Subject: Charging station for private parking spaces

Hello,

We look after parking for housing blocks and small firms. We need a wall-mounted charging station for electric cars, into which drivers plug their own loose Type 2 cable (IEC 62196-2). It should give 11 kW from a 400 V three-phase supply, 16 A a phase. We expect to take 20,000 a year, at a middle price.

The stations hang beside narrow walkways, many outdoors. With a cable plugged in, nothing may stand more than 190 mm off the wall; our cables' plugs stand about 150 mm out of a socket. Without the cable, but with any key or handle in place, stay within 400 mm wide and 550 mm high. One electrician must hold it up while fixing it, so 6.5 kg at most. It has to meet IP54 with the plug in, out, or the socket left uncovered, survive a 20 J knock (IK10), and work from -30 to 50 °C.

Owners want to lock it without an app, card or network. Locked, nobody may plug in, take the cable or start a charge. Unlocked, a driver frees the plug with one thumb, 25 N at most, even in a power cut. The plug must never part under load. People push plugs home with 100 N and trip over cables; a 500 N tug must not free a held plug. Drivers need to stop and restart charging at the station and see its state, also in poor light.

The supply cable is 12 to 18 mm thick, with conductors up to 10 mm², and arrives from above, below or behind through M25 entries. Four 6 mm screws hold the station. The building has a 20 A breaker and a 30 mA type B residual current device; fault current can reach 6 kA. If the station's own switch sticks closed, it must warn the user and be able to trip that breaker. A volt-free contact from the building must be able to lower the charging current. Electricians should be able to replace the switching parts on site.

Regards

The designer's answer:

## What the walkway, the weather and the cable demand

The load is √3 × 400 V × 16 A = 11.1 kW. The rectifier is in the car, so the station is a supervised switch with a socket, a plug lock and a weatherproof box.

Three demands shape the layout:

- A plug that stands 150 mm out of its socket must stay within 190 mm of the wall.
- The plug lock must release without power, yet never under load.
- Water must stay out of the live space even with the socket uncovered.

The hard load cases are 500 N outward on a held plug, 100 N inward, and a 20 J knock in frost.

## Where the plug goes, and the other main choices

| Choice | Taken | Alternative | Why it loses |
|---|---|---|---|
| Socket position | right side, axis 83 mm from the wall | front | the contactor alone reaches 88.5 mm from the wall; with 150 mm of plug that passes 190 |
| | | underside | the driver finds the holes by feel, in poor light |
| Plug lock | spring bolt, mechanical button | motor-driven bolt | needs stored energy to free the plug in a power cut |
| Load switch | four-pole contactor on a rail | relays on the circuit board | a stuck relay means a new board, not a clip-on part |
| Housing | moulded plastic | 1.5 mm sheet steel | about 0.55 m² × 11.8 kg/m² = 6.5 kg, the whole limit, empty |
| Weather seal | inner lid under a loose cover | one sealed cover | the part that takes the knocks would also carry the seal |

The housing is 330 × 480 × 170 mm. Its front sweeps back 57 mm toward the foot. The rail carries 150.8 mm of units on 175 mm. The control board sits above it, and the socket reaches 52 mm in from the side skin.

## Keeping water out with the flap open

The live space is closed by the base and an inner lid on nine screws. The base's sealing wall sinks 1.5 mm into a 5 mm foam gasket, a 30% squeeze. The front cover only clips and screws over this. Over most of the lid it can flex 6 mm before the two meet.

The socket is the harder opening. Its well has a closed floor, each contact carries an O-ring, and a foam wiper hugs the lock bolt where it enters. The flap is therefore a first barrier, not the only one. A ring inside it bends the lip of a rubber seal by 1 mm, and a notch in the seal leads to a 16 mm channel that drains the well.

The flap hinges on the side nearest the wall and opens 100°. Its latch hooks 1.7 mm under a keeper. Rocking the latch 11° moves the hook 14.2 × sin 11° = 2.7 mm, which frees it.

## Holding the plug, and letting go only when dead

The bolt stands 3.5 mm into the well. An entering plug lifts it by its sloped tip; its square back then holds the plug. At 500 N, acting 2 mm from the window's edge on a section 4 × 6.1 mm, the bending stress is 500 × 2 / (4 × 6.1² / 6) = 40 MPa. At the very tip, 3.5 mm out, it would be 70 MPa. Glass-filled PBT breaks at about 130 MPa at room temperature; the bolt's strength at 50 °C is to be tested.

The release button travels 4 mm. Two 45° ramps lift the bolt equally, so it clears the well by 0.5 mm.

An arm on the bolt holds a microswitch closed in the contactor's coil circuit. The switch plunger follows the rising bolt for only 2 mm, so the coil is cut before the bolt is clear. The contacts back this up. Their mouths lie 10.2 mm (earth), 13.7 mm (power) and 21.7 mm (pilot) below the rim, so on withdrawal the pilot parts before the power contacts.

## One key that blocks both the plug and the start

A quarter-turn cam lock sits 78 mm above the socket. Its cam is 31 × 21 mm. Turned upright, the long end stands 0.7 mm over the bolt, so the bolt stays at least 2.8 mm in the well and neither plug nor thumb can lift it clear. Turned level, the gap is 5.7 mm, enough for the 4 mm lift, and the other end presses a switch that enables the front button.

The front button stops and restarts charging. It works a switch through a silicone membrane, between two lamps that shine through its translucent cap.

## Supply, stuck contacts and outside control

Each phase and neutral runs from a 10 mm² terminal through 4 mm² wire and a 40 A contactor pole to the socket. Earth is not switched. A mirror contact reports a pole that stays closed. The board's program, not in the model yet, must then show red and close two trip terminals for a shunt release on the building's breaker. Two more terminals take the current-limit contact.

Grommets close M25 entries above, below and behind. One clamp inside is meant to grip the cable from any of them. An 18 mm cable usually needs a bend radius of 4 × 18 = 72 mm, and even a 12 mm one 48 mm, but there is only 44 mm from below and at most 25 mm from behind. Those two entries need clamping glands or clamps of their own, still to be worked out.

## Materials and processes at 20,000 a year

This volume pays for moulds, and slides where cross holes need them.

| Pieces | Material | Process | What it asks of the shape |
|---|---|---|---|
| Base, side panel, inner lid | PC V0 | injection moulding | even walls, about 1° draft |
| Front cover, bezel, flap, latch, front button | PC | injection moulding | slides for undercuts and pin bores |
| Socket body, retainer, lock cover, cable clamp | PA6-GF30 V0 | injection moulding | cored sections |
| Lock bolt | PBT-GF30 | injection moulding | flat back at the parting |
| Release button, wedge, cam | acetal | injection moulding | no seam on the sliding stem |
| Contacts | phosphor bronze, silver or gold plated | turning, slitting | chamfered mouths |
| Flap seal, membrane | EPDM, silicone | compression moulding | flash away from the lips |
| Lid gasket | closed-cell foam | moulding | follows the swept lid |
| Socket gasket, wiper; labels | foam; PET | die cutting | flat outlines |
| Springs | stainless steel | coiling | |
| Boards | FR4 | etching, machine placing | clear screw heads |

Contactor, terminals, rail, cam lock with keys, microswitches, grommets, pins, clips, O-rings and screws are bought.

## Building it as a socket module, a box and a lid

1. Fit grommets, caps, cable clamp and side panel to the base.
2. Build the socket module: release button, wedge, bolt switch, bolt and its cover, contacts, retainer, lock, cam and key switch.
3. Pin the latch to the flap and the flap to the bezel.
4. Screw socket and bezel together through the wall, with gasket and seal between.
5. Fit rail, units and board; wire and test.
6. Fit the button parts to the lid, close it, then add cover, labels and keys.

## Check against the brief

| Target | Verdict |
|---|---|
| 11 kW, 16 A, Type 2 | rated for it; plug gauge and temperature rise to be tested |
| 190 mm off the wall with plug | met: housing 170 mm, plug beside it |
| 400 × 550 mm | met with the flap closed: 359 mm over the key ring, 480 mm high; missed with the flap left open: about 420 mm wide |
| 6.5 kg | met by estimate: about 3.9 kg, to be weighed |
| IP54, 20 J, -30 to 50 °C | to be tested |
| Locked: no plug in or out, no start | bolt lift limited to 0.7 mm; start lock to be tested with the controller's program |
| Release 25 N, without power | needs no power; force estimated just under 20 N greased, to be tested; missed dry: about 39 N |
| Never parts under load | coil cut before the bolt clears, to be tested; missed if the contactor sticks and no shunt release is wired; with one, whether the breaker opens before the power contacts part is to be tested |
| 100 N push, 500 N tug | bolt at 40 to 70 MPa of about 130; hot bolt, socket, wall and screws to be tested |
| Stop, restart, visible state | button and lamps fitted; to be tested with the program |
| M25, 12 to 18 mm cable, 10 mm², four 6 mm screws | sizes met; the cable's bend to the clamp missed from below and behind, to be tested from above |
| 6 kA | to be tested with the 20 A breaker; the board's 1 mm² feed bears only about 115² × 1² = 13,200 A²s, and such breakers may pass over 40,000, so it must get a fuse at its phase terminal |
| Stuck-switch warning and trip, current limit | terminals fitted, to be tested with the program; trip missed if no shunt release is wired |
| Replaceable on site | met: cover, nine lid screws, then the units unclip |
| Middle price | not costed; moulds, bought parts and assembly must be priced before release |

Trade-offs, four of which must change before the station is released; the model that follows has none of these changes yet:

- The release depends on grease. Dry, I estimate 39 N, which misses the target. Softer bolt and release springs must bring that under 25 N; their size has to be worked out, both parts must still return in frost, and the bolt must still hold its switch closed.
- Unless the key is turned, anyone can free the plug.
- The flap has no closing spring and can be left open. It needs one on its hinge pin; the spring's size, and seats that let its legs follow the flap through 100°, have to be worked out. Whether the thumb still has room with the flap leaning on a plug is to be tested.
- Fully open, its latch all but touches the wall, so a rough wall may stop it early. A smaller stop angle that still clears the plug has to be worked out.
- The trip works only if the electrician wires a shunt release. Without one, a stuck contactor leaves the socket live as the plug comes out. The board must refuse to charge until it senses the release's supply across the open trip contact; that circuit has to be worked out.

design.py (build123d, millimetres) builds the pieces and their assembly, and ends with product, the parts list, where each made piece names the folder of its shop programs. Its other words: bodies: what moves as one, the first standing still; joins: how the copies of a body hold; joints: a tree, each at 0 in the pose drawn; after: joints that move first; holds_by: the pair that keeps a setting, or hand, or load; loose: taken away before the rest moves; stops: copies that meet at the end of a range; followers: pushed along until they touch; springs: their two ends; order: each copy with the way it comes from, and how far; show: about six seconds of the product at work; stands: false if it is held, hung or bolted down; mounted: what a wall, door or bench holds; slack: loose by nature, but captive; bends: pressed aside as the other moves; in_place: wound, tied or threaded where it sits; carries: the load of its use; yearly: how many are made in a year; spec: the ratings, loads, sizes and flows of such a product; harnesses: wires and cables with their ends, holds and runs, cut to length. Part 1 of 2:

FILE: design.py
"""Wall-mounted AC charging station: 11 kW, Type 2 socket behind a side flap, key lock."""
from collections import namedtuple
from contextlib import contextmanager
from functools import cache
from itertools import accumulate
from math import cos, radians, sin, tan

from build123d import *


# Housing. Its pieces are drawn with X to the right, Y up and Z out from the wall.
WIDTH, HEIGHT, DEPTH, CORNER, EDGE = 330, 480, 170, 32, 8
WALL, DRAFT, RIB_DRAFT = 3, 1, 0.6
SWEEP, SWEEP_ANGLE, KNEE, KNEE_R, ANKLE_R = 57, 26, 187, 120, 90  # the front sweeps back toward the foot
SEAM, SHELF, WAIST = 28, 49, 120  # seam and back of the rim lie so far behind the front; the outline is full size at Z = WAIST
TUB_HALF, TUB_BOTTOM, TUB_TOP, TUB_R = 147.5, 2.5, 427.5, 28  # at the wall
FLARE_Z, FLARE_R, COVE = 95, 30, 3
FOOT, FOOT_X, FOOT_LOW, FOOT_HIGH = 4, 113, 47, 372
BACK = FOOT + WALL
PAD_Y = 255  # middle foot
NOTCH_X, NOTCH_W, NOTCH_D, TAB_W, TAB_T, TAB_RIB, TAB_AT, HOOK_AT = 83, 24, 10, 18, 2.5, 5, 37, 52
BAY_W, BAY_Z, BAY_LOW, BAY_HIGH = 60, 48, 38, 394  # cable bays
ENTRY_D, ENTRY_Z, REAR_ENTRY = 25.3, 27, (15, 82)  # M25 entries
GRIP_AT, GRIP_T, GRIP_BED, GRIP_HOLES = (-55, REAR_ENTRY[1], 31), 4, 20, [(0, -13), (0, 13)]  # clamp for a supply cable of 12 to 18
GRIP_POSTS = [(GRIP_AT[0] + x, GRIP_AT[1] + y) for x, y in GRIP_HOLES]
WALL_SCREWS, WELL_D, WELL_TOP = [(x, y) for x in (-126, 126) for y in (33, 406)], 14, 15
SEAL_HALF, SEAL_LOW, SEAL_HIGH, SEAL_R, SEAL_W = 148.3, 15, 453, 13, 2  # middle line of the sealing wall
LID_AT, LID_T, LID_HALF, LID_LOW, LID_HIGH, LID_PAN = 24.5, 2.5, 160.8, 4, 466, 13
GASKET_W, GASKET_T = 6, 5
LID_SCREW_X, STAY_Y = 155.8, 333  # a screw beside the socket keeps the wall on its gasket when the plug is pulled
LID_SCREWS = [(x, y) for x in (-LID_SCREW_X, LID_SCREW_X) for y in (42, 230, 436)] + [(LID_SCREW_X, STAY_Y), (0, 461), (0, 8)]
BOSS_R, PILOT, CLEAR, SMALL_PILOT = 3.75, 2.9, 3.9, 2.4  # for thread-forming screws 3.5 and 2.9
BUTTON_Y, BUTTON_D, BUTTON_STROKE, STEM_D = 30, 26, 1.7, 4.4
LOW_FRONT = DEPTH - SWEEP
LOW_LID = LOW_FRONT - LID_AT
MEMBRANE_D, MEMBRANE_H, MEMBRANE_GAP, LAMP_X = 21, 6, 5, 6
CLIP_Z = WALL - LID_AT + 2  # groove in the button's stem
KEYPAD, KEYPAD_X, KEYPAD_PLUG_X, KEYPAD_HOLES = (58, 22), 7, 29, [(-16, 0), (16, 0)]  # button board
BOARD, BOARD_AT, BOARD_T = (120, 90), (-80, 342, 17), 1.6  # control board
BOARD_HOLES = [(x, y) for x in (-55, 55) for y in (-40, 40)]
BOARD_POSTS = [(BOARD_AT[0] + x, BOARD_AT[1] + y) for x, y in BOARD_HOLES]
RAIL_AT, RAIL_L, RAIL_W, RAIL_H, RAIL_TROUGH, RAIL_T, RAIL_R = (-44, 195, 21), 175, 35, 7.5, 27, 1, 0.8  # IEC 60715
RAIL_SLOT, RAIL_PITCH = (15, 5.3), 25
RAIL_SCREWS = [(RAIL_AT[0] + k * RAIL_PITCH, RAIL_AT[1]) for k in (-2, 2)]
CLAMP_W, TERMINAL_W, CONTACTOR_W, MIRROR_W, CONTROL_W = 8, 10.2, 54, 9, 5.2
TERMINAL_H, CONTACTOR_H, POLE_PITCH, MOUTH_Z, COIL_Z, TAP_Y, TAP_Z = 48, 85, 12, 18, 36, 11, 42
ROW = {"End clamp-1": CLAMP_W, **{f"Phase terminal-{k}": TERMINAL_W for k in (1, 2, 3)}, "Neutral terminal-1": TERMINAL_W,
       "Contactor-1": CONTACTOR_W, "Mirror contact-1": MIRROR_W, "Trip terminal-1": CONTROL_W, "Trip terminal-2": CONTROL_W,
       "Earth terminal-1": TERMINAL_W, "Control terminal-1": CONTROL_W, "Control terminal-2": CONTROL_W, "End clamp-2": CLAMP_W}
ROW_X = {name: RAIL_AT[0] - sum(ROW.values()) / 2 + end - ROW[name] / 2 for name, end in zip(ROW, accumulate(ROW.values()))}
TIE_MOUNTS = [(60, 150, 0), (60, 215, 0), (40, 368, 90), (100, 240, 0), (100, 130, 0)]  # X, Y and turn
TIE_Z, TIE_T, TIE_H, TIE_EYE = 16, 2, 6, 10
TIE_POSTS = [(x + TIE_EYE * cos(radians(turn)), y + TIE_EYE * sin(radians(turn))) for x, y, turn in TIE_MOUNTS]

# Socket side. Its pieces are drawn about the socket's axis: X toward the wall, Y up, Z out from the tub's skin.
SOCKET_Y, SOCKET_Z = 299, 83
PANEL_LOW, PANEL_HIGH, PANEL_REAR, PANEL_T, SEAT = -152, 61, 75, 2.5, -4.5
PEGS, PEG_D = [(15, -138), (58, -138)], 4
FRAME_FRONT, FRAME_REAR, FRAME_LOW, FRAME_HIGH, FRAME_T, BROW_R, BROW = -38, 64, -52, 54.5, 3.6, 40, 2.7
WELL, WELL_FLAT, WELL_R, WELL_DEPTH, TUBE_END = 51.8, 18.9, 4, 35.5, -8  # IEC 62196-2 type 2 female: CP, L1 and L2 on the left, looking in
EARTH = {"PE": (0, 0)}
POWER = {"L1": (-16, 0), "N": (16, 0), "L2": (-8, -13.9), "L3": (8, -13.9)}
SIGNAL = {"CP": (-8, 11.2), "PP": (8, 11.2)}
# Pins of 6 and 3 touch only a band at the mouth and run free in the relief. Earth makes first and the pilots last
Contact = namedtuple("Contact", "sleeve band relief length slit wire screw")
EARTH_CONTACT = Contact(7.5, 5.7, 6.3, 26, 17.5, 3.4, 3)
POWER_CONTACT = EARTH_CONTACT._replace(length=22.5)
SIGNAL_CONTACT = Contact(4.5, 2.85, 3.3, 14.5, 10, 1.8, 2.5)
CONTACTS = [(EARTH, 13.8, EARTH_CONTACT), (POWER, 13.8, POWER_CONTACT), (SIGNAL, 9.3, SIGNAL_CONTACT)]  # places, tube, contact
BAND_L, MOUTH, SLIT_W, RELIEF_END, BORE_FLOOR = 1.8, 0.3, 0.6, 4.5, 4
SHOULDER, SHOULDER_T, GROOVE_Z, GROOVE_W = 1, 4, 2, 2  # the shoulder has a groove for an O-ring
TAIL_L, WIRE_L, SET_Z = 14, 9, -10  # the tail is a pillar terminal
SOCKET_BACK, CONTACT_Z, END_PLAY, SHROUD_END = -38.2, -36.2, 0.3, -52
CONTACT_CORD, RING_SEAT, FINGER_ROOM = 1.5, 1.25, 0.7  # O-ring; room a side round it and round the fingers
NOSE_R, NOSE_Z, FLANGE_Z, FLANGE_BACK, FOAM_T = 39.5, -2, -6.5, -9.5, 3
SOCKET_SCREWS, SOCKET_SCREW_Z = [(x, y) for x in (-31, 31) for y in (-37, 37)], -11.7
POST_D, SPIGOT_D = 9, 6  # stepped posts of the bezel
RETAINER_SCREWS = [(31.5 * cos(radians(a)), 31.5 * sin(radians(a))) for a in (15, 165, 270)]
PLATE_T = 2.5  # retainer and lock cover
RELEASE_Y, RELEASE, RELEASE_STROKE = 46, (23, 10), 4
RELEASE_STEM, YOKE_T, RELEASE_SPRING, RELEASE_SEAT = 5, 3, (0.55, 6.6, 10.5), FLANGE_Z + 1
STEM_CORD, STEM_GROOVE, LOCK_CORD, LOCK_GROOVE = 1.5, (7.4, 1.9), 1, (18.6, 0.8)  # O-rings and their recesses
BOLT_W, BOLT_T, BOLT_NOSE, BOLT_Z, BOLT_TIP, BOLT_BAR, BOLT_TOP = 4, 5, 7, -21.5, 15.5, 47.5, 61.8
RAMP_Z = -23  # where the wedge's 45 degree ramps begin
ROOF_Y, BOLT_PLAY, WIPER_W = WELL_FLAT + 2.8, 0.25, 3.2  # top of the well at the bolt; play and wiper round the bolt's nose
SENSE_X, SENSE_Y = 16, 34.3  # where the bolt's arm presses its switch
LOCK_COVER_Z, LOCK_COVER_SCREWS = -27, [(-20, 51), (20, 51)]
SPRING, LATCH_SPRING = (0.6, 8.2, 10), (0.45, 3.6, 9)  # wire, outside, fitted length
LOCK_Y, LOCK_D, LOCK_FLATS, LOCK_END, SQUARE = 78, 16, 14, -24.8, 7
CAM, CAM_T = (31, 21), 2.5
SWITCH_X, SWITCH_Z, SWITCH_T = -22.5, -19.5, 6.4
BOLT_SWITCH = Pos(SENSE_X, SENSE_Y) * Rot(0, 0, 90) * Pos(CAM[0] / 2, -LOCK_Y)  # from the key's switch to the bolt's
SWITCH_HOLES = [(SWITCH_X - 2.5, LOCK_Y + y) for y in (-4.75, 4.75)]
SWITCH_SCREWS = SWITCH_HOLES + [tuple((BOLT_SWITCH * Pos(hole)).position)[:2] for hole in SWITCH_HOLES]
BEZEL_T, BEZEL_HALF, COLLAR_R, COLLAR_H, DRAIN_W = 3.2, 47.5, 36, 7, 16
HINGE_X, HINGE_Z, HINGE_D, HINGE_L, OPENING = 50, 9, 2.5, 72, 100
PIN_FIT, PIN_PLAY, PIN_HEAD, PIN_END = 0.08, 0.22, (1.6, 0.8), 1.2  # pins slip in, between a head (in diameters; high) and a clip
HINGE_CLIP, LATCH_CLIP, BUTTON_CLIP = (1.9, 4.5, 0.5), (1.5, 4, 0.4), (2.3, 6, 0.6)  # DIN 6799: groove, outside, thickness
HINGE_LUGS, KNUCKLES = (-33, -18, 18, 33), (-25.5, 25.5)
FLAP_IN, FLAP_OUT, FLAP_REAR, FLAP_RING = 12.5, 15, 59.5, 34
LATCH_X, LATCH_Z, LATCH_PIN, LATCH_PIN_L, LATCH_H, LATCH_SWING = -42.2, 19, 2, 37, 36, 11
LATCH_FRONT, LATCH_REAR, LATCH_LOW, LATCH_TOP, KEEPER_X, KEEPER_Z = -47.5, -35, 16.35, 23.5, -45.2, 5
KEEPER_HALF, HOOK_HALF, LATCH_LUG = 16.5, 8.5, 11.5
LATCH_SPRING_AT = (-38.7, 0, 13)
BLADE_L, BLADE_W, BLADE_T, TANG_L, TANG_W, TANG_HOLE = 24, 9, 2, 22, 14, (15, 4)
TRACK, TRACK_W, TRACK_D = [(-BLADE_L - 1, 0), (-20, 0), (-16, 1.2), (-12, -1), (-8, 1), (-5, 0)], 2.6, 0.6  # one code of many
HEAD_L, HEAD_W, HEAD_T, EYE_X, EYE_D = 35, 23, 4.5, 28.5, 6.5
RING_R, RING_WIRE, RING_AT = 9.4, 1.2, (0, 72.3, 35)
LABEL_T = 0.2  # self-adhesive polyester, without its print

BUTTON_SEAT = LOW_FRONT - WALL + 0.5 - SPRING[2]  # where the front button's spring stands on the lid
LEAN = tan(radians(DRAFT))
SIDE = Pos(TUB_HALF + SOCKET_Z * LEAN, SOCKET_Y, SOCKET_Z) * Rot(0, 90 + DRAFT, 0)  # the socket side on the housing
LOW_ENTRY = Pos(0, BAY_LOW - ENTRY_Z * LEAN, ENTRY_Z) * Rot(90 + DRAFT, 0, 0)
HIGH_ENTRY = Pos(0, BAY_HIGH + ENTRY_Z * LEAN, ENTRY_Z) * Rot(-90 - DRAFT, 0, 0)
BACK_ENTRY = Pos(*REAR_ENTRY, FOOT) * Rot(180, 0, 0)
HEEL_STOP = Pos(HINGE_X, 0, HINGE_Z) * Rot(0, OPENING, 0) * Pos(0, 0, FLAP_IN - HINGE_Z)  # inner face of the open flap
UPRIGHT, OVER = Rot(-90, 0, 0), Rot(180, 0, 0)  # turn Z to +Y, and to -Z
CUT, KEEP, MIDDLE = Mode.SUBTRACT, Mode.INTERSECT, [(0, 0)]


@contextmanager
def pad(start, end, draft=DRAFT, mode=Mode.ADD, on=Location()):
    """A sketch at Z = start, extruded to Z = end and narrowing by its draft."""
    with BuildSketch(mode=Mode.PRIVATE) as outline:
        yield outline
    body = extrude(outline.sketch, abs(end - start), dir=(0, 0, 1), taper=draft, mode=Mode.PRIVATE)
    add(on * Pos(0, 0, start) * (body if end > start else body.mirror(Plane.XY)), mode=mode)


def span(x0, x1, y0, y1, r=0, mode=Mode.ADD):
    """A rectangle between limits, with corners of radius r."""
    with Locations(((x0 + x1) / 2, (y0 + y1) / 2)):
        return RectangleRounded(x1 - x0, y1 - y0, r, mode=mode) if r else Rectangle(x1 - x0, y1 - y0, mode=mode)


def rounds(places, d, start, end, draft=RIB_DRAFT, mode=Mode.ADD, on=Location()):
    """Round bosses."""
    with pad(start, end, draft, mode, on), Locations(*places):
        Circle(d / 2)


def holes(places, d, start, end, draft=0, on=Location()):
    rounds(places, d, start, end, draft, CUT, on)


def pilots(places, start, end, d=PILOT):
    """Cored holes for thread-forming screws."""
    holes(places, d, start, end, 0.5)


def lugs(x, places, length, width, root, tip):
    """Round-ended lugs for a pin along Y."""
    with BuildPart(mode=Mode.PRIVATE) as lug:
        with pad(root, tip, RIB_DRAFT):
            Rectangle(width, length)
        fillet(lug.edges().filter_by(Axis.Y).group_by(Axis.Z)[-1 if tip > root else 0], width / 2 - 0.3)
    with Locations(*[(x, y) for y in places]):
        add(lug.part)


def front_at(y):
    """Z of the front face on its two flat parts."""
    return DEPTH if y > KNEE else LOW_FRONT


@cache
def behind(depth):
    """All that lies more than depth behind the swept front face."""
    knee = KNEE + depth * tan(radians(SWEEP_ANGLE / 2))
    ankle = knee - SWEEP / tan(radians(SWEEP_ANGLE))
    high, low = DEPTH - depth, LOW_FRONT - depth
    with BuildPart() as room:
        with BuildSketch(Plane.YZ) as side:
            Polygon((-80, -80), (560, -80), (560, high), (knee, high), (ankle, low), (-80, low), align=None)
            fillet(side.vertices().sort_by_distance((knee, high))[0], KNEE_R - depth)
            fillet(side.vertices().sort_by_distance((ankle, low))[0], ANKLE_R + depth)
        extrude(amount=WIDTH, both=True)
    return room.part


def outline(inset):
    span(inset - WIDTH / 2, WIDTH / 2 - inset, inset, HEIGHT - inset, CORNER - inset)


def swept_edges(body, end):
    """The edges round the swept face of a body whose other end is flat at Z = end."""
    return [e for e in body.edges() if all(abs(v.Z - end) > 1 for v in e.vertices())
            and not (abs(e.center().X) < 1 and CORNER < e.center().Y < HEIGHT - CORNER)]


@cache
def cover_body(inset):
    with BuildPart() as body:
        with pad(0, DEPTH + 5, RIB_DRAFT):
            outline(inset - WAIST * tan(radians(RIB_DRAFT)))
        add(behind(inset), mode=KEEP)
        fillet(swept_edges(body, 0), EDGE - inset)
    return body.part


@cache
def rim_prism(inset):
    with BuildPart() as prism:
        with pad(DEPTH, 0, RIB_DRAFT):
            outline(inset - (DEPTH - WAIST) * tan(radians(RIB_DRAFT)))
    return prism.part


@cache
def base_body(inset):
    """Tub and rim as one solid, inset from the outer skin and open to the front."""
    with BuildPart() as rim:
        add(rim_prism(inset))
        add(behind(SHELF - inset), mode=CUT)
        fillet(swept_edges(rim, DEPTH), 5 - inset)
        with pad(0, DEPTH, 0, CUT), GridLocations(2 * NOTCH_X, 0, 2, 1):
            span(-NOTCH_W / 2 - inset, NOTCH_W / 2 + inset, HEIGHT - NOTCH_D - inset, HEIGHT + 20, 1.5 + inset)
    with BuildPart(mode=Mode.PRIVATE) as body:
        end, r, centre = DEPTH - SHELF + inset + 1, FLARE_R + inset, TUB_TOP + FLARE_Z * LEAN + FLARE_R
        with BuildSketch(Plane.YZ):
            with BuildLine():
                top = Line((TUB_TOP - inset + inset * LEAN, inset), (centre - r, FLARE_Z))
                flare = TangentArc(top @ 1, (centre - (r ** 2 - (end - FLARE_Z) ** 2) ** 0.5, end), tangent=top % 1)
                Polyline(flare @ 1, (TUB_BOTTOM + inset - end * LEAN, end), (TUB_BOTTOM + inset, inset), top @ 0)
            make_face()
        extrude(amount=WIDTH, both=True)
        with pad(DEPTH, -1, mode=KEEP):
            Rectangle(2 * (TUB_HALF - inset + DEPTH * LEAN), 3 * HEIGHT)
        fillet([e for e in body.edges() if e.bounding_box().size.Z > 5], TUB_R - inset)
        with pad(inset - 1, inset + FOOT, 10, CUT):  # the back stands clear of the wall between the feet
            span(-FOOT_X - inset, FOOT_X + inset, -20, HEIGHT)
            span(-WIDTH, WIDTH, FOOT_LOW - inset, FOOT_HIGH + inset)
        rounds([(0, PAD_Y)], 36 - 2 * inset, inset + FOOT + 1, inset, 10)
        with pad(0, BAY_Z + inset, mode=CUT):
            span(-BAY_W / 2 - inset, BAY_W / 2 + inset, -20, BAY_LOW + inset, 4 + inset)
            span(-BAY_W / 2 - inset, BAY_W / 2 + inset, BAY_HIGH - inset, HEIGHT, 4 + inset)
        add(rim.part)
        if inset < WALL / 2:  # the outer skin blends from the tub into the rim
            fillet([e for e in body.edges(Select.NEW) if all(v.Y > TUB_R - 5 for v in e.vertices())], COVE + inset)
    return body.part


def seal_line(grow, low=SEAL_LOW + 1, mode=Mode.ADD):
    span(-SEAL_HALF - grow, SEAL_HALF + grow, low - grow, SEAL_HIGH + grow, SEAL_R + grow, mode)


@cache
def panel_room(gap, floor):
    """The side panel's share of the housing."""
    with BuildPart() as room:
        with pad(20, floor, RIB_DRAFT):
            span(-100, PANEL_REAR + 2.5 * gap, PANEL_LOW - gap, PANEL_HIGH + gap, 5)
    return room.part


@cache
def make_front_cover():
    with BuildPart() as cover:
        add(cover_body(0))
        add(cover_body(WALL), mode=CUT)
        add(behind(SEAM), mode=CUT)
        y, hook = HEIGHT - NOTCH_D + TAB_T / 2, LOW_FRONT - HOOK_AT
        with pad(DEPTH - 2, DEPTH - SEAM + 1, RIB_DRAFT), Locations((-NOTCH_X, y), (NOTCH_X, y)):  # tabs screwed into the notches
            Rectangle(TAB_W + 0.7, TAB_T + 0.7)
        with pad(DEPTH - 2.8, DEPTH - SEAM, RIB_DRAFT), Locations((-NOTCH_X, y + 2.6), (NOTCH_X, y + 2.6)), GridLocations(2 * TAB_RIB, 0, 2, 1):
            Rectangle(2.4, 6.8)
        with pad(DEPTH - SEAM + 1, DEPTH - TAB_AT - 6, 0), Locations((-NOTCH_X, y), (NOTCH_X, y)):
            Rectangle(TAB_W, TAB_T)
        y = NOTCH_D - TAB_T / 2
        with pad(LOW_FRONT - 2, hook - 3, RIB_DRAFT), Locations((-NOTCH_X, y), (NOTCH_X, y)):  # arms that snap into the bottom wall
            Rectangle(TAB_W + 0.7, TAB_T + 0.7)
        with pad(LOW_FRONT - 2.8, LOW_FRONT - SEAM, RIB_DRAFT), Locations((-NOTCH_X, y - 2.9), (NOTCH_X, y - 2.9)), GridLocations(2 * TAB_RIB, 0, 2, 1):
            Rectangle(2.4, 7.4)
        with BuildSketch(*[Plane.YZ.offset(x + side) for x in (-NOTCH_X, NOTCH_X) for side in (-TAB_RIB, TAB_RIB)]):
            Polygon((3.1, hook), (3.1, hook - 0.5), (4.9, hook - 3), (y, hook - 3), (y, hook), align=None)
        extrude(amount=0.9, both=True)
        holes([(x, TAB_AT - DEPTH) for x in (-NOTCH_X, NOTCH_X)], CLEAR, HEIGHT - NOTCH_D, HEIGHT, on=UPRIGHT)
        holes([(0, BUTTON_Y)], BUTTON_D + 0.2, LOW_FRONT, LOW_FRONT - WALL, 2)
    return cover.part


def socket_window(gap, mode=Mode.ADD):
    """Outline of the socket's nose and of the release button's sleeve."""
    Circle(NOSE_R + gap, mode=mode)
    span(-13.3 - gap, 13.3 + gap, 30, RELEASE_Y + 6.8 + gap, 2, mode)


@cache
def make_base():
    with BuildPart() as walls:  # sealing wall, ribs, board posts and the pads for the cover's screws
        with pad(0, DEPTH - SEAM + 1, RIB_DRAFT):
            seal_line(SEAL_W / 2 + 1.5, SEAL_LOW + 1.7)
        with pad(DEPTH - SEAM + 1, 0, mode=CUT):
            seal_line(-SEAL_W / 2, SEAL_LOW)
        for x, y in LID_SCREWS[:6]:
            with pad(front_at(y) - SHELF, front_at(y) - SEAM - 4, RIB_DRAFT), Locations((x, y)):
                Rectangle(15, 2)
        with pad(BAY_Z, LOW_FRONT - SEAM - 1, RIB_DRAFT):
            span(-3.6, 3.6, 0, LID_SCREWS[-1][1])
        with pad(DEPTH - SHELF, DEPTH - TAB_AT + 4, RIB_DRAFT), GridLocations(2 * NOTCH_X, 0, 2, 1):
            span(-3.6, 3.6, HEIGHT - NOTCH_D - 13, HEIGHT - NOTCH_D, 1)
        rounds(BOARD_POSTS, 6.6, 0, BOARD_AT[2])
        add(base_body(WALL / 2), mode=KEEP)
    with BuildPart() as seat:  # the wall steps in behind the side panel
        with pad(-2, SEAT, 20, on=SIDE):
            Polygon((-60, PANEL_LOW - 5), (82, PANEL_LOW - 7), (82, 100), (-60, 98), align=None)
        add(behind(SHELF - 10), mode=KEEP)
        add(base_body(WALL / 2), mode=KEEP)
    with BuildPart() as base:
        add(base_body(0))
        add(base_body(WALL), mode=CUT)
        add([walls.part, seat.part])
        add(behind(SEAM), mode=KEEP)
        add(SIDE * panel_room(0.3, -PANEL_T) & behind(SHELF - WALL - 0.3), mode=CUT)
        add(SIDE * panel_room(0.3, 0.2), mode=CUT)
        for x, y in LID_SCREWS:
            top, root = front_at(y) - LID_AT, BAY_Z + WALL if y < BAY_LOW else front_at(y) - SHELF + WALL
            if x > 0 and PANEL_LOW < y - SOCKET_Y < PANEL_HIGH:  # this one hangs on the sealing wall, clear of the panel
                root += 1.5
                with pad(root - 1, top - 6, RIB_DRAFT):
                    span(SEAL_HALF, x, y - 1.7, y + 1.7)
            rounds([(x, y)], 2 * BOSS_R + 0.2, root - 1, top)
            pilots([(x, y)], top, max(root + 0.5, top - 30))
        rounds(WALL_SCREWS, WELL_D + 4, WALL - 1, WELL_TOP)
        holes(WALL_SCREWS, WELL_D, WELL_TOP, WALL, RIB_DRAFT)
        holes(WALL_SCREWS, 6.5, WALL, 0, DRAFT)
        rounds(RAIL_SCREWS, 9.5, BACK - 1, RAIL_AT[2])
        pilots(RAIL_SCREWS, RAIL_AT[2], BACK, 3.4)
        pilots(BOARD_POSTS, BOARD_AT[2], BACK, SMALL_PILOT)
        rounds(TIE_POSTS, 6.6, BACK - 1, TIE_Z)
        with pad(BACK - 1, TIE_Z, RIB_DRAFT), Locations(*[Pos(x, y) * Rot(0, 0, turn) for x, y, turn in TIE_MOUNTS]):
            span(-4, TIE_EYE, -0.9, 0.9)
        pilots(TIE_POSTS, TIE_Z, BACK, SMALL_PILOT)
        with pad(BACK - 1, GRIP_BED, RIB_DRAFT), Locations(GRIP_AT[:2]):  # the supply cable is clamped on this rib
            Rectangle(2.2, 2 * GRIP_HOLES[1][1])
        rounds(GRIP_POSTS, 2 * BOSS_R + 0.2, BACK - 1, GRIP_AT[2])
        pilots(GRIP_POSTS, GRIP_AT[2], BACK)
        for entry in (LOW_ENTRY, HIGH_ENTRY, BACK_ENTRY):
            holes(MIDDLE, ENTRY_D, 1, -WALL - 1, on=entry)
        holes([(x, TAB_AT - DEPTH) for x in (-NOTCH_X, NOTCH_X)], PILOT, HEIGHT, HEIGHT - NOTCH_D - 11.3, on=UPRIGHT)
        with pad(0, 5, 2, CUT, UPRIGHT), GridLocations(2 * NOTCH_X, 0, 2, 1):  # catches for the cover, which also drain the rim
            span(-7.5, 7.5, HOOK_AT - LOW_FRONT - 0.3, HOOK_AT - LOW_FRONT + 3.6)
        with pad(0, SEAT - 1, 3, CUT, SIDE):
            socket_window(0.6)
        holes(SOCKET_SCREWS, POST_D + 1.2, 0, SEAT - 1, 3, SIDE)
        holes(PEGS, PEG_D + 0.8, 0, SEAT - 1, 3, SIDE)
        holes([(0, LOCK_Y)], 28, 1, SEAT - 1, 28, SIDE)
    return base.part


def make_cable_clamp():
    with BuildPart() as bar:  # drawn screwed right down, with no cable under it
        with pad(0, GRIP_T):
            RectangleRounded(14, 2 * GRIP_HOLES[1][1] + 12, 4)
        holes(GRIP_HOLES, CLEAR + 0.3, 0, GRIP_T, DRAFT)
    return bar.part


def flap_outline(grow, front, rear, r):
    """The flap's opening, with its brow over the release button."""
    span(front, rear, FRAME_LOW - grow, FRAME_HIGH + grow, r)
    with BuildSketch(mode=Mode.PRIVATE) as brow:
        with Locations((0, FRAME_HIGH + BROW - BROW_R)):
            Circle(BROW_R + grow)
        span(-25, 25, 30, 70, mode=KEEP)
    add(brow.sketch)


def latch_pocket():
    with BuildPart() as pocket:
        with pad(17, 0):
            span(LATCH_FRONT - 3.8, FRAME_FRONT + 5, -LATCH_H / 2 - 1, LATCH_H / 2 + 1, 2)
    return pocket.part


@cache
def make_side_panel():
    housing = SIDE.inverse()
    with BuildPart() as frame:
        with pad(-1, 20):
            flap_outline(FRAME_T, FRAME_FRONT - 14, FRAME_REAR + FRAME_T, 6)
        add(housing * rim_prism(0), mode=KEEP)
        fillet(frame.faces().sort_by(Axis.Z)[-1].edges(), 1)
    with BuildPart() as panel:
        add([housing * base_body(0) & panel_room(0, -PANEL_T), frame.part])
        add(housing * base_body(WALL), mode=CUT)
        add(housing * behind(SEAM), mode=KEEP)
        with pad(17, 0, RIB_DRAFT, CUT):
            flap_outline(0, FRAME_FRONT, FRAME_REAR, 4)
        add(latch_pocket(), mode=CUT)
        with pad(1, -PANEL_T - 1, mode=CUT):
            socket_window(0.4)
            span(HINGE_X - 3, FLAP_REAR + 3, FRAME_LOW + 0.3, FRAME_HIGH - 0.3)  # the flap's heel swings through here
        holes(SOCKET_SCREWS, POST_D + 0.6, 1, -PANEL_T, DRAFT)
        rounds(PEGS, PEG_D, -PANEL_T, SEAT - 5, 0)
    return panel.part


@cache
def make_inner_lid():
    def pan(inset):
        with BuildPart() as body:
            with pad(60, DEPTH, 2):
                span(inset - 144, 144 - inset, 54 + inset, 449 - inset, 16 - inset)
            add(behind(LID_AT - LID_T - LID_PAN + inset), mode=KEEP)
        return body.part

    with BuildPart() as fence:  # the gasket is laid round this rib
        with pad(0, DEPTH, 0):
            seal_line(-GASKET_W / 2 - 0.1)
            seal_line(-GASKET_W / 2 - 1.6, mode=CUT)
            span(-26, 40, 0, BUTTON_Y, mode=CUT)
        add(behind(LID_AT - 1), mode=KEEP)
        add(behind(LID_AT + GASKET_T / 2), mode=CUT)
    face, button = LOW_LID + LID_T, Pos(0, BUTTON_Y)
    with BuildPart() as lid:
        with pad(0, DEPTH, 0):
            span(-LID_HALF, LID_HALF, LID_LOW, LID_HIGH, TUB_R)
            with GridLocations(2 * NOTCH_X, 0, 2, 1):
                RectangleRounded(NOTCH_W, 2 * NOTCH_D + 3, 2, mode=CUT)
        add(behind(LID_AT - LID_T), mode=KEEP)
        add(pan(0))
        add([behind(LID_AT), pan(LID_T)], mode=CUT)
        add(fence.part)
        holes(LID_SCREWS, CLEAR + 0.5, 0, DEPTH)
        stop, guide = LOW_FRONT - WALL - 1.5 - BUTTON_STROKE, BUTTON_SEAT
        with pad(face, face + 14, RIB_DRAFT):  # this rib keeps the lid's lower edge on its gasket between the screws
            span(-SEAL_HALF, SEAL_HALF, SEAL_LOW + 5, SEAL_LOW + 7)
        rounds(MIDDLE, BUTTON_D + 3, face, stop, on=button)
        holes(MIDDLE, BUTTON_D - 0.5, stop, face, RIB_DRAFT, button)
        rounds(MIDDLE, 8.8, face, guide, on=button)
        holes(MIDDLE, STEM_D + 0.5, guide, LOW_LID, RIB_DRAFT, button)
        holes(MIDDLE, 6.5, LOW_LID, LOW_LID + 3.4, DRAFT, button)  # room for the button's clip
        holes([(-LAMP_X, 0), (LAMP_X, 0)], 3, face, LOW_LID, on=button)
        with pad(LOW_LID, LOW_LID - 2.5, on=button), PolarLocations(MEMBRANE_D / 2 + 1, 4, 45):  # these centre the membrane
            Rectangle(1.8, 4)
        rounds(KEYPAD_HOLES, 6.5, face, face + 5, on=button)
        rounds(KEYPAD_HOLES, 6.5, LOW_LID, LOW_LID - MEMBRANE_GAP, on=button)
        holes(KEYPAD_HOLES, SMALL_PILOT, LOW_LID - MEMBRANE_GAP, face + 3.2, 0.5, button)
    return lid.part


@cache
def make_lid_gasket():
    with BuildPart() as gasket:  # drawn free: the sealing wall sinks 1.5 into it
        with pad(0, DEPTH, 0):
            seal_line(GASKET_W / 2)
            seal_line(-GASKET_W / 2, mode=CUT)
        add(behind(LID_AT), mode=KEEP)
        add(behind(LID_AT + GASKET_T), mode=CUT)
    return gasket.part


@cache
def make_front_button():
    with BuildPart() as button:  # Z = 0 bears on the back of the cover
        rounds(MIDDLE, BUTTON_D - 0.6, 0, 2.5, DRAFT)
        fillet(button.edges().sort_by(Axis.Z)[-1], 0.8)
        rounds(MIDDLE, BUTTON_D + 3, -1.5, 0, DRAFT)
        holes(MIDDLE, BUTTON_D - 4.5, -1.5, 0.5, DRAFT)
        rounds(MIDDLE, STEM_D, 0.5, WALL - LID_AT + 0.5)
        with pad(CLIP_Z, CLIP_Z + BUTTON_CLIP[2] + 0.05, 0, CUT):  # a clip keeps the button in the lid while the cover is off
            Circle(STEM_D)
            Circle(BUTTON_CLIP[0] / 2, mode=CUT)
    return button.part


@cache
def make_membrane():
    r, low = MEMBRANE_D / 2, (MEMBRANE_GAP - MEMBRANE_H) / 2
    with BuildPart() as membrane:  # its rim is drawn free, 1 taller than it sits
        with BuildSketch(Plane.XZ):
            Polygon((0, 1.8), (1.5, 1.8), (1.8, MEMBRANE_GAP - 0.6), (r - 2, MEMBRANE_GAP - 0.6), (r - 2, low), (r, low),
                    (r, low + MEMBRANE_H), (r - 2, low + MEMBRANE_H), (r - 2, MEMBRANE_GAP), (0, MEMBRANE_GAP), align=None)
        revolve()
    return membrane.part


def well(grow):
    with BuildSketch(mode=Mode.PRIVATE) as shape:
        Circle(WELL / 2 + grow)
        span(-40, 40, WELL_FLAT + grow, 40, mode=CUT)
        fillet(shape.vertices().group_by(Axis.Y)[-1], WELL_R + grow)  # kept small, to clear any plug's corners
    add(shape.sketch)


def plug_well():
    with BuildPart() as room:
        with pad(0, -WELL_DEPTH, 0.5):
            well(0.25)
    return room.part


def bolt_nose(grow, mode=Mode.ADD):
    """Section of the bolt's nose, seen from above."""
    back = BOLT_T / 2 - BOLT_Z
    span(-BOLT_W / 2 - grow, BOLT_W / 2 + grow, back - BOLT_NOSE - grow, back + grow, mode=mode)


@cache
def make_socket_body():
    floor, rib = BOLT_Z + BOLT_T / 2 + 0.2, LOCK_COVER_SCREWS[1][0]
    with BuildPart() as socket:
        with pad(FLANGE_BACK, FLANGE_Z):
            span(-45, 45, -47, 47, 6)
            span(-32, 26, 0, LOCK_Y + 17, 6)
        rounds([(x, y) for x in (-41, 41) for y in (-42, 42)], 3, FLANGE_Z, SEAT)  # they limit the gasket's squeeze
        with pad(FLANGE_Z, NOSE_Z):
            socket_window(0)
        with pad(NOSE_Z, BEZEL_T), Locations((0, RELEASE_Y)):
            RectangleRounded(RELEASE[0] + 3.3, RELEASE[1] + 3.3, 2)
        holes(MIDDLE, 2 * NOSE_R - 5, FLANGE_BACK, NOSE_Z - 2.5, DRAFT)
        with pad(NOSE_Z - 1, 0):
            well(3)
        with pad(NOSE_Z - 1, SOCKET_BACK, RIB_DRAFT):
            well(3)
        rounds(RETAINER_SCREWS, 2 * BOSS_R + 0.2, NOSE_Z - 1, SOCKET_BACK)
        pilots(RETAINER_SCREWS, SOCKET_BACK, NOSE_Z - 4)
        # ribs from the well to the key lock, and bosses for the lock cover and the two switches
        with pad(NOSE_Z - 1, SWITCH_Z, RIB_DRAFT), GridLocations(2 * rib, 0, 2, 1):
            span(-1.3, 1.3, WELL_FLAT - 2, 33)
        with pad(FLANGE_BACK + 1, SWITCH_Z, RIB_DRAFT), GridLocations(2 * rib, 0, 2, 1):
            span(-1.1, 1.1, 32, LOCK_Y + 15)
        with pad(FLANGE_BACK, floor, RIB_DRAFT):  # the wedge and the bolt slide on these
            span(-rib, rib, RELEASE_Y - RELEASE[1] / 2 - 2.7, RELEASE_Y - RELEASE[1] / 2 - 0.2)
            span(-2.6, 2.6, 0, LOCK_Y, mode=CUT)
        rounds(LOCK_COVER_SCREWS, 2 * BOSS_R, FLANGE_BACK, LOCK_COVER_Z)
        pilots(LOCK_COVER_SCREWS, LOCK_COVER_Z, FLANGE_BACK)
        for places, root in ((SWITCH_SCREWS[:2], FLANGE_BACK), (SWITCH_SCREWS[2:], NOSE_Z - 2.5)):
            rounds(places, 5.2, root, SWITCH_Z)
            pilots(places, SWITCH_Z, FLANGE_BACK - 1, 1.8)
        with pad(NOSE_Z - 1, SWITCH_Z, RIB_DRAFT), Locations(SWITCH_SCREWS[3]):
            span(-1.8, 1.8, -4, -1.2)
        add(plug_well(), mode=CUT)
        for places, tube, size in CONTACTS:
            step, stop = CONTACT_Z + SHOULDER_T + END_PLAY, CONTACT_Z + size.length + 2 * END_PLAY
            rounds(places.values(), tube + 0.2, -WELL_DEPTH, TUBE_END, 0.5)
            holes(places.values(), size.sleeve + 2 * RING_SEAT, SOCKET_BACK, step, 0.5)
            holes(places.values(), size.sleeve + 2 * CONTACT_CORD + 0.2, SOCKET_BACK, SOCKET_BACK + 1.2, 20)
            holes(places.values(), size.sleeve + 2 * FINGER_ROOM, step, stop, 0.5)
            holes(places.values(), size.relief + 0.35, TUBE_END, stop, RIB_DRAFT)
        with pad(WELL_FLAT - 1, ROOF_Y + 1, 0, CUT, UPRIGHT):
            bolt_nose(BOLT_PLAY)
        with pad(BEZEL_T, FLANGE_Z, RIB_DRAFT, CUT), Locations((0, RELEASE_Y)):
            RectangleRounded(RELEASE[0] + 0.7, RELEASE[1] + 0.7, 1.6)
            Rectangle(RELEASE[0] + 1.4, 5)  # room for the button's gate mark
        holes([(0, RELEASE_Y)], STEM_GROOVE[0], FLANGE_Z, FLANGE_Z - STEM_GROOVE[1])
        holes([(0, RELEASE_Y)], RELEASE_STEM + 0.4, FLANGE_Z, FLANGE_BACK)
        holes([(0, LOCK_Y)], LOCK_GROOVE[0], FLANGE_Z, FLANGE_Z - LOCK_GROOVE[1])
        rounds(SOCKET_SCREWS, 8, FLANGE_BACK, SOCKET_SCREW_Z)
        holes(SOCKET_SCREWS, CLEAR, SOCKET_SCREW_Z, FLANGE_Z)
        with pad(FLANGE_BACK, FLANGE_Z, 0, CUT, Pos(0, LOCK_Y)):
            double_d(0.2)
    return socket.part


def double_d(play):
    Circle((LOCK_D + play) / 2)
    Rectangle(LOCK_FLATS + play, 2 * LOCK_D, mode=KEEP)


def contact(size):
    """A sleeve slit into four fingers that the pin spreads, and a tail that clamps the wire; Z = 0 is the back of the shoulder."""
    r, band, relief, wire, top = size.sleeve / 2, size.band / 2, size.relief / 2, size.wire / 2, size.length
    point, drilled, end = 1 / tan(radians(59)), band - 0.05, WIRE_L - TAIL_L
    with BuildPart() as part:
        rounds(MIDDLE, size.sleeve, -TAIL_L, top, 0)
        rounds(MIDDLE, size.sleeve + 2 * SHOULDER, 0, SHOULDER_T, 0)
        with BuildSketch(Plane.XZ):
            Polygon((0, BORE_FLOOR - drilled * point), (drilled, BORE_FLOOR), (drilled, RELIEF_END), (relief, RELIEF_END), (relief, top - BAND_L),
                    (band, top - BAND_L), (band, top - MOUTH), (band + MOUTH, top), (0, top), align=None)
            Polygon((0, -TAIL_L), (wire, -TAIL_L), (wire, end), (0, end + wire * point), align=None)
            span(r, r + SHOULDER, GROOVE_Z - GROOVE_W / 2, GROOVE_Z + GROOVE_W / 2)
        revolve(mode=CUT)
        holes([(0, -SET_Z)], size.screw, 0, r, on=UPRIGHT)
        with pad(top, top - size.slit, 0, CUT):
            Rectangle(2 * size.sleeve, SLIT_W)
            Rectangle(SLIT_W, 2 * size.sleeve)
    return part.part


def make_earth_contact():
    return contact(EARTH_CONTACT)


@cache
def make_power_contact():
    return contact(POWER_CONTACT)


@cache
def make_pilot_contact():
    return contact(SIGNAL_CONTACT)


def seats(places):
    """Places of contacts, each turned so that its screw faces up or down, clear of the others."""
    return [Pos(x, y) * Rot(0, 0, 180 * (y < 0)) for x, y in places.values()]


@cache
def make_contact_retainer():
    back = SOCKET_BACK - PLATE_T
    with BuildPart() as retainer:
        with pad(SOCKET_BACK, back, 0):
            well(3)
            with Locations(*RETAINER_SCREWS):
                Circle(5)
        for places, _, size in CONTACTS:
            rounds(places.values(), size.sleeve + 2 * RING_SEAT - 0.3, SOCKET_BACK, CONTACT_Z)  # spigots lengthen the creepage paths
            rounds(places.values(), size.sleeve + 3.8, back, SHROUD_END)
            holes(places.values(), size.sleeve + 0.65, SHROUD_END, CONTACT_Z, 0.5)
            with pad(SHROUD_END, CONTACT_Z + SET_Z + size.screw / 2 + 0.8, mode=CUT), Locations(*seats(places)):
                span(-size.screw / 2 - 0.35, size.screw / 2 + 0.35, 0, size.sleeve / 2 + 2)
        holes(RETAINER_SCREWS, CLEAR, SOCKET_BACK, back)
    return retainer.part


def make_bolt_wiper():
    with BuildPart() as wiper:  # self-adhesive; it hugs the bolt's nose and closes the window in the well
        with pad(0, FOAM_T, 0) as flat:
            bolt_nose(WIPER_W)
            fillet(flat.vertices(), 2)
            bolt_nose(-0.3, CUT)
    return wiper.part


@cache
def make_socket_gasket():
    with BuildPart() as gasket:  # drawn free, 1 thicker than it sits
        with pad(0, FOAM_T, 0):
            socket_window(5)
            span(-6, 6, 50, LOCK_Y)
            for places, outside, inside in ((SOCKET_SCREWS, POST_D / 2 + 3.5, SPIGOT_D / 2 + 0.1), ([(0, LOCK_Y)], 16, 11)):
                with Locations(*places):
                    Circle(outside)
                    Circle(inside, mode=CUT)
            socket_window(0.3, CUT)
    return gasket.part


@cache
def make_flap_seal():
    with BuildPart() as seal:  # drawn free: the bezel squeezes its edge, and the flap's ring bends its lip down by 1
        with BuildSketch(Plane.XZ):
            Polygon((29.3, 0), (38.8, 0), (38.8, 2.4), (35.4, 2.4), (35.2, 1), (31.2, 1), (31.2, 1.7), (34.5, 3), (34.2, 3.8),
                    (30.9, 2.6), (29.3, 2.6), align=None)
        revolve()
        with pad(4, 1, 0, CUT):  # a notch lets the well drain into the bezel's channel
            Polygon((-DRAIN_W / 2 - 2, -27), (2 - DRAIN_W / 2, -40), (DRAIN_W / 2 - 2, -40), (DRAIN_W / 2 + 2, -27), align=None)
    return seal.part


@cache
def make_socket_bezel():
    with BuildPart() as bezel:
        with pad(0, BEZEL_T):
            span(FRAME_FRONT + 0.6, 42, -BEZEL_HALF, BEZEL_HALF, 2)
            span(0, HINGE_X + 4, -43, 43)
        with pad(0, COLLAR_H):  # keeper for the latch
            span(KEEPER_X, FRAME_FRONT + 3, -KEEPER_HALF, KEEPER_HALF)
        chamfer(bezel.edges().group_by(Axis.Z)[-1].sort_by(Axis.X)[0], 1.2)
        with pad(0, KEEPER_Z, mode=CUT):
            span(KEEPER_X - 1, -NOSE_R - 0.3, 2 - KEEPER_HALF, KEEPER_HALF - 2)
        rounds(MIDDLE, 2 * NOSE_R, 0, COLLAR_H, DRAFT)
        holes(MIDDLE, 2 * COLLAR_R + 0.6, COLLAR_H, 0, 3)
        with pad(COLLAR_H, 1.9, mode=CUT):
            span(-DRAIN_W / 2, DRAIN_W / 2, -BEZEL_HALF - 1, -30)
        with pad(COLLAR_H, 0, mode=CUT):
            span(-13.7, 13.7, RELEASE_Y - 7.1, BEZEL_HALF + 1)
        lugs(HINGE_X, HINGE_LUGS, 3.6, 6.4, 1, HINGE_Z + 3.1)
        with Locations(HEEL_STOP):
            Box(40, 100, 10, align=(Align.CENTER, Align.CENTER, Align.MIN), mode=CUT)
        holes([(HINGE_X, -HINGE_Z)], HINGE_D + PIN_FIT, -50, 50, on=UPRIGHT)
        rounds(SOCKET_SCREWS, POST_D, 0, SEAT)  # each post's shoulder squeezes the gasket round its screw
        rounds(SOCKET_SCREWS, SPIGOT_D, SEAT, FLANGE_Z)
        pilots(SOCKET_SCREWS, FLANGE_Z, BEZEL_T - 1.3)
    return bezel.part


@cache
def make_flap():
    spring_x, _, spring_z = LATCH_SPRING_AT
    with BuildPart() as flap:
        with pad(FLAP_IN - 2, FLAP_OUT):
            flap_outline(-0.6, FRAME_FRONT + 0.6, FLAP_REAR, 3.5)
        fillet(flap.faces().sort_by(Axis.Z)[-1].edges(), 1.2)
        with pad(FLAP_IN - 2, FLAP_IN, mode=CUT):
            flap_outline(-2.4, FRAME_FRONT + 2.4, FLAP_REAR + 5, 2)
        rounds(MIDDLE, 2 * FLAP_RING + 0.3, FLAP_IN, 0.8)
        holes(MIDDLE, 2 * FLAP_RING - 2.8, 0.8, FLAP_IN, RIB_DRAFT)
        with pad(FLAP_IN, 6, RIB_DRAFT):
            for y in range(-16, 17, 8):
                with Locations((0, y)):
                    Rectangle(2 * ((FLAP_RING - 0.7) ** 2 - y ** 2) ** 0.5, 1.4)
        lugs(HINGE_X, KNUCKLES, 10.8, 6.2, FLAP_IN, HINGE_Z - 3.1)
        holes([(HINGE_X, -HINGE_Z)], HINGE_D + PIN_PLAY, -40, 40, on=UPRIGHT)
        holes([(HINGE_X, -HINGE_Z)], PIN_HEAD[0] * HINGE_D + PIN_PLAY, 45, 60, on=UPRIGHT)  # lets the pin's head past the skirt
        with pad(FLAP_IN - 1, FLAP_OUT):  # bracket under the latch
            span(LATCH_X, FRAME_FRONT + 2, -10, 10)
            with GridLocations(0, 2 * LATCH_LUG, 1, 2):
                span(LATCH_FRONT + 2, FRAME_FRONT + 2, -2.4, 2.4)
        lugs(LATCH_X, (-LATCH_LUG, LATCH_LUG), 4.4, 4.8, FLAP_OUT, LATCH_Z + 2.4)
        holes([(LATCH_X, -LATCH_Z)], LATCH_PIN + PIN_PLAY, -20, 20, on=UPRIGHT)
        holes([(spring_x, 0)], LATCH_SPRING[1] + 0.6, FLAP_OUT, spring_z, DRAFT)
    return flap.part


@cache
def make_latch():
    inside = LATCH_SPRING_AT[2] + LATCH_SPRING[2]
    with BuildPart() as latch:
        with pad(LATCH_LOW, LATCH_TOP):
            span(LATCH_FRONT, LATCH_REAR, -LATCH_H / 2, LATCH_H / 2, 2)
        chamfer(latch.faces().sort_by(Axis.Z)[-1].edges(), 1)
        with pad(LATCH_LOW, inside, mode=CUT):
            span(LATCH_FRONT + 2, LATCH_REAR - 1.4, -LATCH_LUG - 2.7, LATCH_LUG + 2.7)
            span(LATCH_FRONT, LATCH_X - 1.2, -HOOK_HALF - 0.2, HOOK_HALF + 0.2, mode=CUT)
        with pad(LATCH_LOW, 1.5, RIB_DRAFT):  # leg and hook
            span(LATCH_FRONT, LATCH_FRONT + 2, -13.5, 13.5)
        with BuildSketch(Plane.XZ):
            x, z = LATCH_FRONT + 2, KEEPER_Z - 0.2
            Polygon((x - 0.5, 1.5), (x + 2.1, z - 0.6), (x + 2.1, z), (x - 0.5, z), align=None)
        extrude(amount=HOOK_HALF, both=True)
        holes([(LATCH_X, -LATCH_Z)], LATCH_PIN + PIN_FIT, -20, 20, on=UPRIGHT)
        holes([(LATCH_X, -LATCH_Z)], PIN_HEAD[0] * LATCH_PIN + PIN_PLAY, LATCH_H / 2 - PIN_HEAD[1] - 0.2, 20, on=UPRIGHT)
    return latch.part


@cache
def make_release_button():
    w, h = RELEASE
    skirt, roof = RELEASE_SEAT + RELEASE_STROKE, RELEASE_SEAT + RELEASE_SPRING[2]
    with BuildPart() as button:
        with pad(skirt, COLLAR_H, RIB_DRAFT):
            RectangleRounded(w, h, 1.5)
        fillet(button.faces().sort_by(Axis.Z)[-1].edges(), 0.6)
        with pad(skirt, roof, RIB_DRAFT, CUT):
            Rectangle(w - 3, h - 2.7)
        rounds(MIDDLE, RELEASE_STEM + 0.2, roof, FLANGE_BACK, 0.5)  # the stem slides, greased, in an O-ring
        pilots(MIDDLE, FLANGE_BACK, skirt, 1.8)
    return button.part

@cache
def make_release_wedge():
    w, h = RELEASE
    with BuildPart() as wedge:  # a yoke on the button's stem, with two ramps that lift the bolt
        with pad(FLANGE_BACK, RAMP_Z + 0.6, RIB_DRAFT):
            Rectangle(w, h)
        with pad(RAMP_Z, FLANGE_BACK - YOKE_T, RIB_DRAFT, CUT):
            Rectangle(w - 5.4, 2 * h)
        with BuildSketch(Plane.YZ):
            Polygon((1 - h / 2, RAMP_Z), (1 + h / 2, RAMP_Z), (1 + h / 2, RAMP_Z + h), align=None)
        extrude(amount=w, both=True, mode=CUT)
        holes(MIDDLE, 2.4, FLANGE_BACK, FLANGE_BACK - YOKE_T)
    return wedge.part


@cache
def make_lock_bolt():
    back, face = BOLT_Z - BOLT_T / 2, BOLT_Z + BOLT_T / 2
    ramp, nose = RELEASE_Y - RELEASE[1] / 2 + 1 + face - RAMP_Z, back + BOLT_NOSE
    with BuildPart() as bolt:  # slopes and sliding faces take a cold-rated plastics grease
        with pad(back, face, 0.5):
            span(-BOLT_W / 2, BOLT_W / 2, BOLT_TIP, BOLT_TOP, 1)
            span(-4.5, 4.5, ROOF_Y + FOAM_T, BOLT_BAR)
            span(SENSE_X - 2.5, SENSE_X + 2.5, SENSE_Y, SENSE_Y + 2.2)
            span(-RELEASE[0] / 2 - 0.5, RELEASE[0] / 2 + 0.5, ramp - 3, BOLT_BAR)
        with pad(back, back + 1.4, 0.5):  # the arm to the switch passes behind the wedge as the bolt is fitted
            span(0, SENSE_X, SENSE_Y, SENSE_Y + 2.2)
        with pad(back, nose, 0.5):  # deeper where a pull on the plug bends it
            span(-BOLT_W / 2, BOLT_W / 2, BOLT_TIP, 36, 1)
        with BuildSketch(*[Plane.YZ.offset(x) for x in (-11, 11)]):  # slopes that ride on the button's ramps
            Polygon((ramp - 4, face - 4), (ramp, face), (ramp - 4, face), align=None)
        with BuildSketch(Plane.YZ):  # lead-in for the plug
            Polygon((BOLT_TIP, back + 0.8), (BOLT_TIP + 4.1, nose), (BOLT_TIP, nose), align=None)
        extrude(amount=3, both=True, mode=CUT)
    return bolt.part


@cache
def make_lock_cover():
    guide = BOLT_BAR + SPRING[2]
    with BuildPart() as cover:
        with pad(LOCK_COVER_Z, LOCK_COVER_Z - PLATE_T):
            span(-25, 25, 34, guide + 3, 4)
        with pad(LOCK_COVER_Z, BOLT_Z + SPRING[1] / 2 + 0.4, RIB_DRAFT):  # a fork guides the bolt and seats its spring
            span(-7, 7, guide - 0.1, guide + 2.3)
        with pad(0, BOLT_Z - BOLT_T / 2 - 0.2, 0.5, CUT):
            span(-BOLT_W / 2 - 0.45, BOLT_W / 2 + 0.45, BOLT_BAR, guide + 4)
        with pad(LOCK_COVER_Z, BOLT_Z - BOLT_T / 2 - 0.2), Locations((0, 38), (0, BOLT_BAR - 1.5)):
            Rectangle(7, 2.2)
        holes(LOCK_COVER_SCREWS, CLEAR, LOCK_COVER_Z, LOCK_COVER_Z - PLATE_T)
    return cover.part


@cache
def make_key_cam():
    with BuildPart() as cam:  # one end works the key switch, the other blocks the bolt
        with pad(BOLT_Z + BOLT_T / 2, LOCK_END - CAM_T, RIB_DRAFT):
            SlotOverall(*CAM)
        with pad(BOLT_Z + BOLT_T / 2, LOCK_END, mode=CUT):
            SlotOverall(CAM[0] - 6, CAM[1] - 4)
        with pad(LOCK_END, LOCK_END - CAM_T, 0, CUT):
            Rectangle(SQUARE + 0.1, SQUARE + 0.1)
    return cam.part


def make_key_label():
    with BuildPart() as label:
        with BuildSketch(Plane.XZ.rotated((0, 0, 73))):
            span(14.2, 22.5, 0, LABEL_T)
        revolve(revolution_arc=120)
    return label.part


def make_guide_label():
    with BuildPart() as label:
        with pad(0, LABEL_T, 0) as flat:
            Polygon((-30, -63), (-30, -98), (-6, -147), (66, -147), (66, -63), align=None)
            fillet(flat.vertices(), 3)
    return label.part


def plain_label(*limits):
    with BuildPart() as label:
        with pad(0, LABEL_T, 0):
            span(*limits, 2.5)
    return label.part


def make_rating_label():
    return plain_label(26, 70, -265, -190)


def make_caution_label():
    return plain_label(-25, 52, 13, 49)


def board(size, middle, places):
    with BuildPart() as card:
        with pad(0, BOARD_T, 0), Locations((middle, 0)):
            Rectangle(*size)
        holes(places, 3.2, 0, BOARD_T)
    return card.part


def make_control_board():
    return board(BOARD, 0, BOARD_HOLES)


def make_button_board():
    return board(KEYPAD, KEYPAD_X, KEYPAD_HOLES)


def turned(*profile):
    """A round piece from its half section (radius, Z)."""
    with BuildPart() as part:
        with BuildSketch(Plane.XZ):
            Polygon(*profile, align=None)
        revolve()
    return part.part


def tube(wall, d, length):
    return turned((d / 2 - wall, 0), (d / 2, 0), (d / 2, length), (d / 2 - wall, length))


def make_return_spring():
    return tube(*SPRING)


def make_release_spring():
    return tube(*RELEASE_SPRING)


def make_latch_spring():
    return tube(*LATCH_SPRING)


# Bought parts
@cache
def make_screw(d, length):
    with BuildPart() as screw:
        add(turned((0, -length), (0.1 * d, -length), (d / 2, 0.8 * d - length), (d / 2, 0), (0.95 * d, 0), (0.95 * d, 0.48 * d), (0.62 * d, 0.83 * d), (0, 0.83 * d)))
        with pad(d, d / 2, 0, CUT), PolarLocations(0, 2, angular_range=180):
            Rectangle(0.9 * d, 0.2 * d)
    return screw.part


@cache
def make_o_ring(bore, cord):
    return Torus((bore + cord) / 2, cord / 2)


def make_washer():
    return tube(2.35, 10, 1)


def make_pin(d, length, clip):
    """A clevis pin with a groove for its clip; Z = 0 is under the head."""
    r, head, groove = PIN_HEAD[0] * d / 2, PIN_HEAD[1], Pos(0, 0, PIN_END - length) * tube(1, clip[0] + 2, clip[2] + 0.05)
    return turned((0, -length), (0.35 * d, -length), (d / 2, 0.2 * d - length), (d / 2, 0), (r, 0), (r, head), (0, head)) - groove


@cache
def make_set_screw(d, length):
    with BuildPart() as screw:
        add(turned((0, -length), (0.38 * d, -length), (d / 2, 0.12 * d - length), (d / 2, 0), (0, 0)))
        with pad(0, -0.39 * length, 0, CUT):
            RegularPolygon(d / 4, 6, major_radius=False)
    return screw.part


def make_e_clip(groove, outside, thickness):
    with BuildPart() as clip:
        add(tube((outside - groove) / 2, outside, thickness))
        with pad(0, thickness, 0, CUT):
            span(0, outside, -0.42 * groove, 0.42 * groove)
    return clip.part


def make_nut(d, flats, height):
    with BuildPart() as nut:
        with pad(0, height, 0):
            RegularPolygon(flats / 2, 6, major_radius=False)
            Circle(d / 2, mode=CUT)
    return nut.part


def make_cam_nut():
    return make_nut(5, 8, 4.7) + turned((2.5, 4.7), (3.75, 4.7), (3.2, 6.2), (2.5, 6.2))


def make_blind_grommet():
    r = ENTRY_D / 2
    return turned((0, 0.5), (r - 2, 0.5), (r - 2, -WALL - 3), (r - 0.5, -WALL - 3), (r + 0.8, -WALL), (r + 0.2, -WALL), (r + 0.2, 0), (r + 3, 0), (r + 2, 2), (0, 2))


def make_screw_cap():
    r = WELL_D / 2
    return turned((0, 0), (r - 1.5, 0), (r - 1.5, -5), (r - 0.2, -5), (r + 0.2, -4), (r + 0.2, 0), (r + 2, 0), (r + 2, 1.5), (0, 1.5))
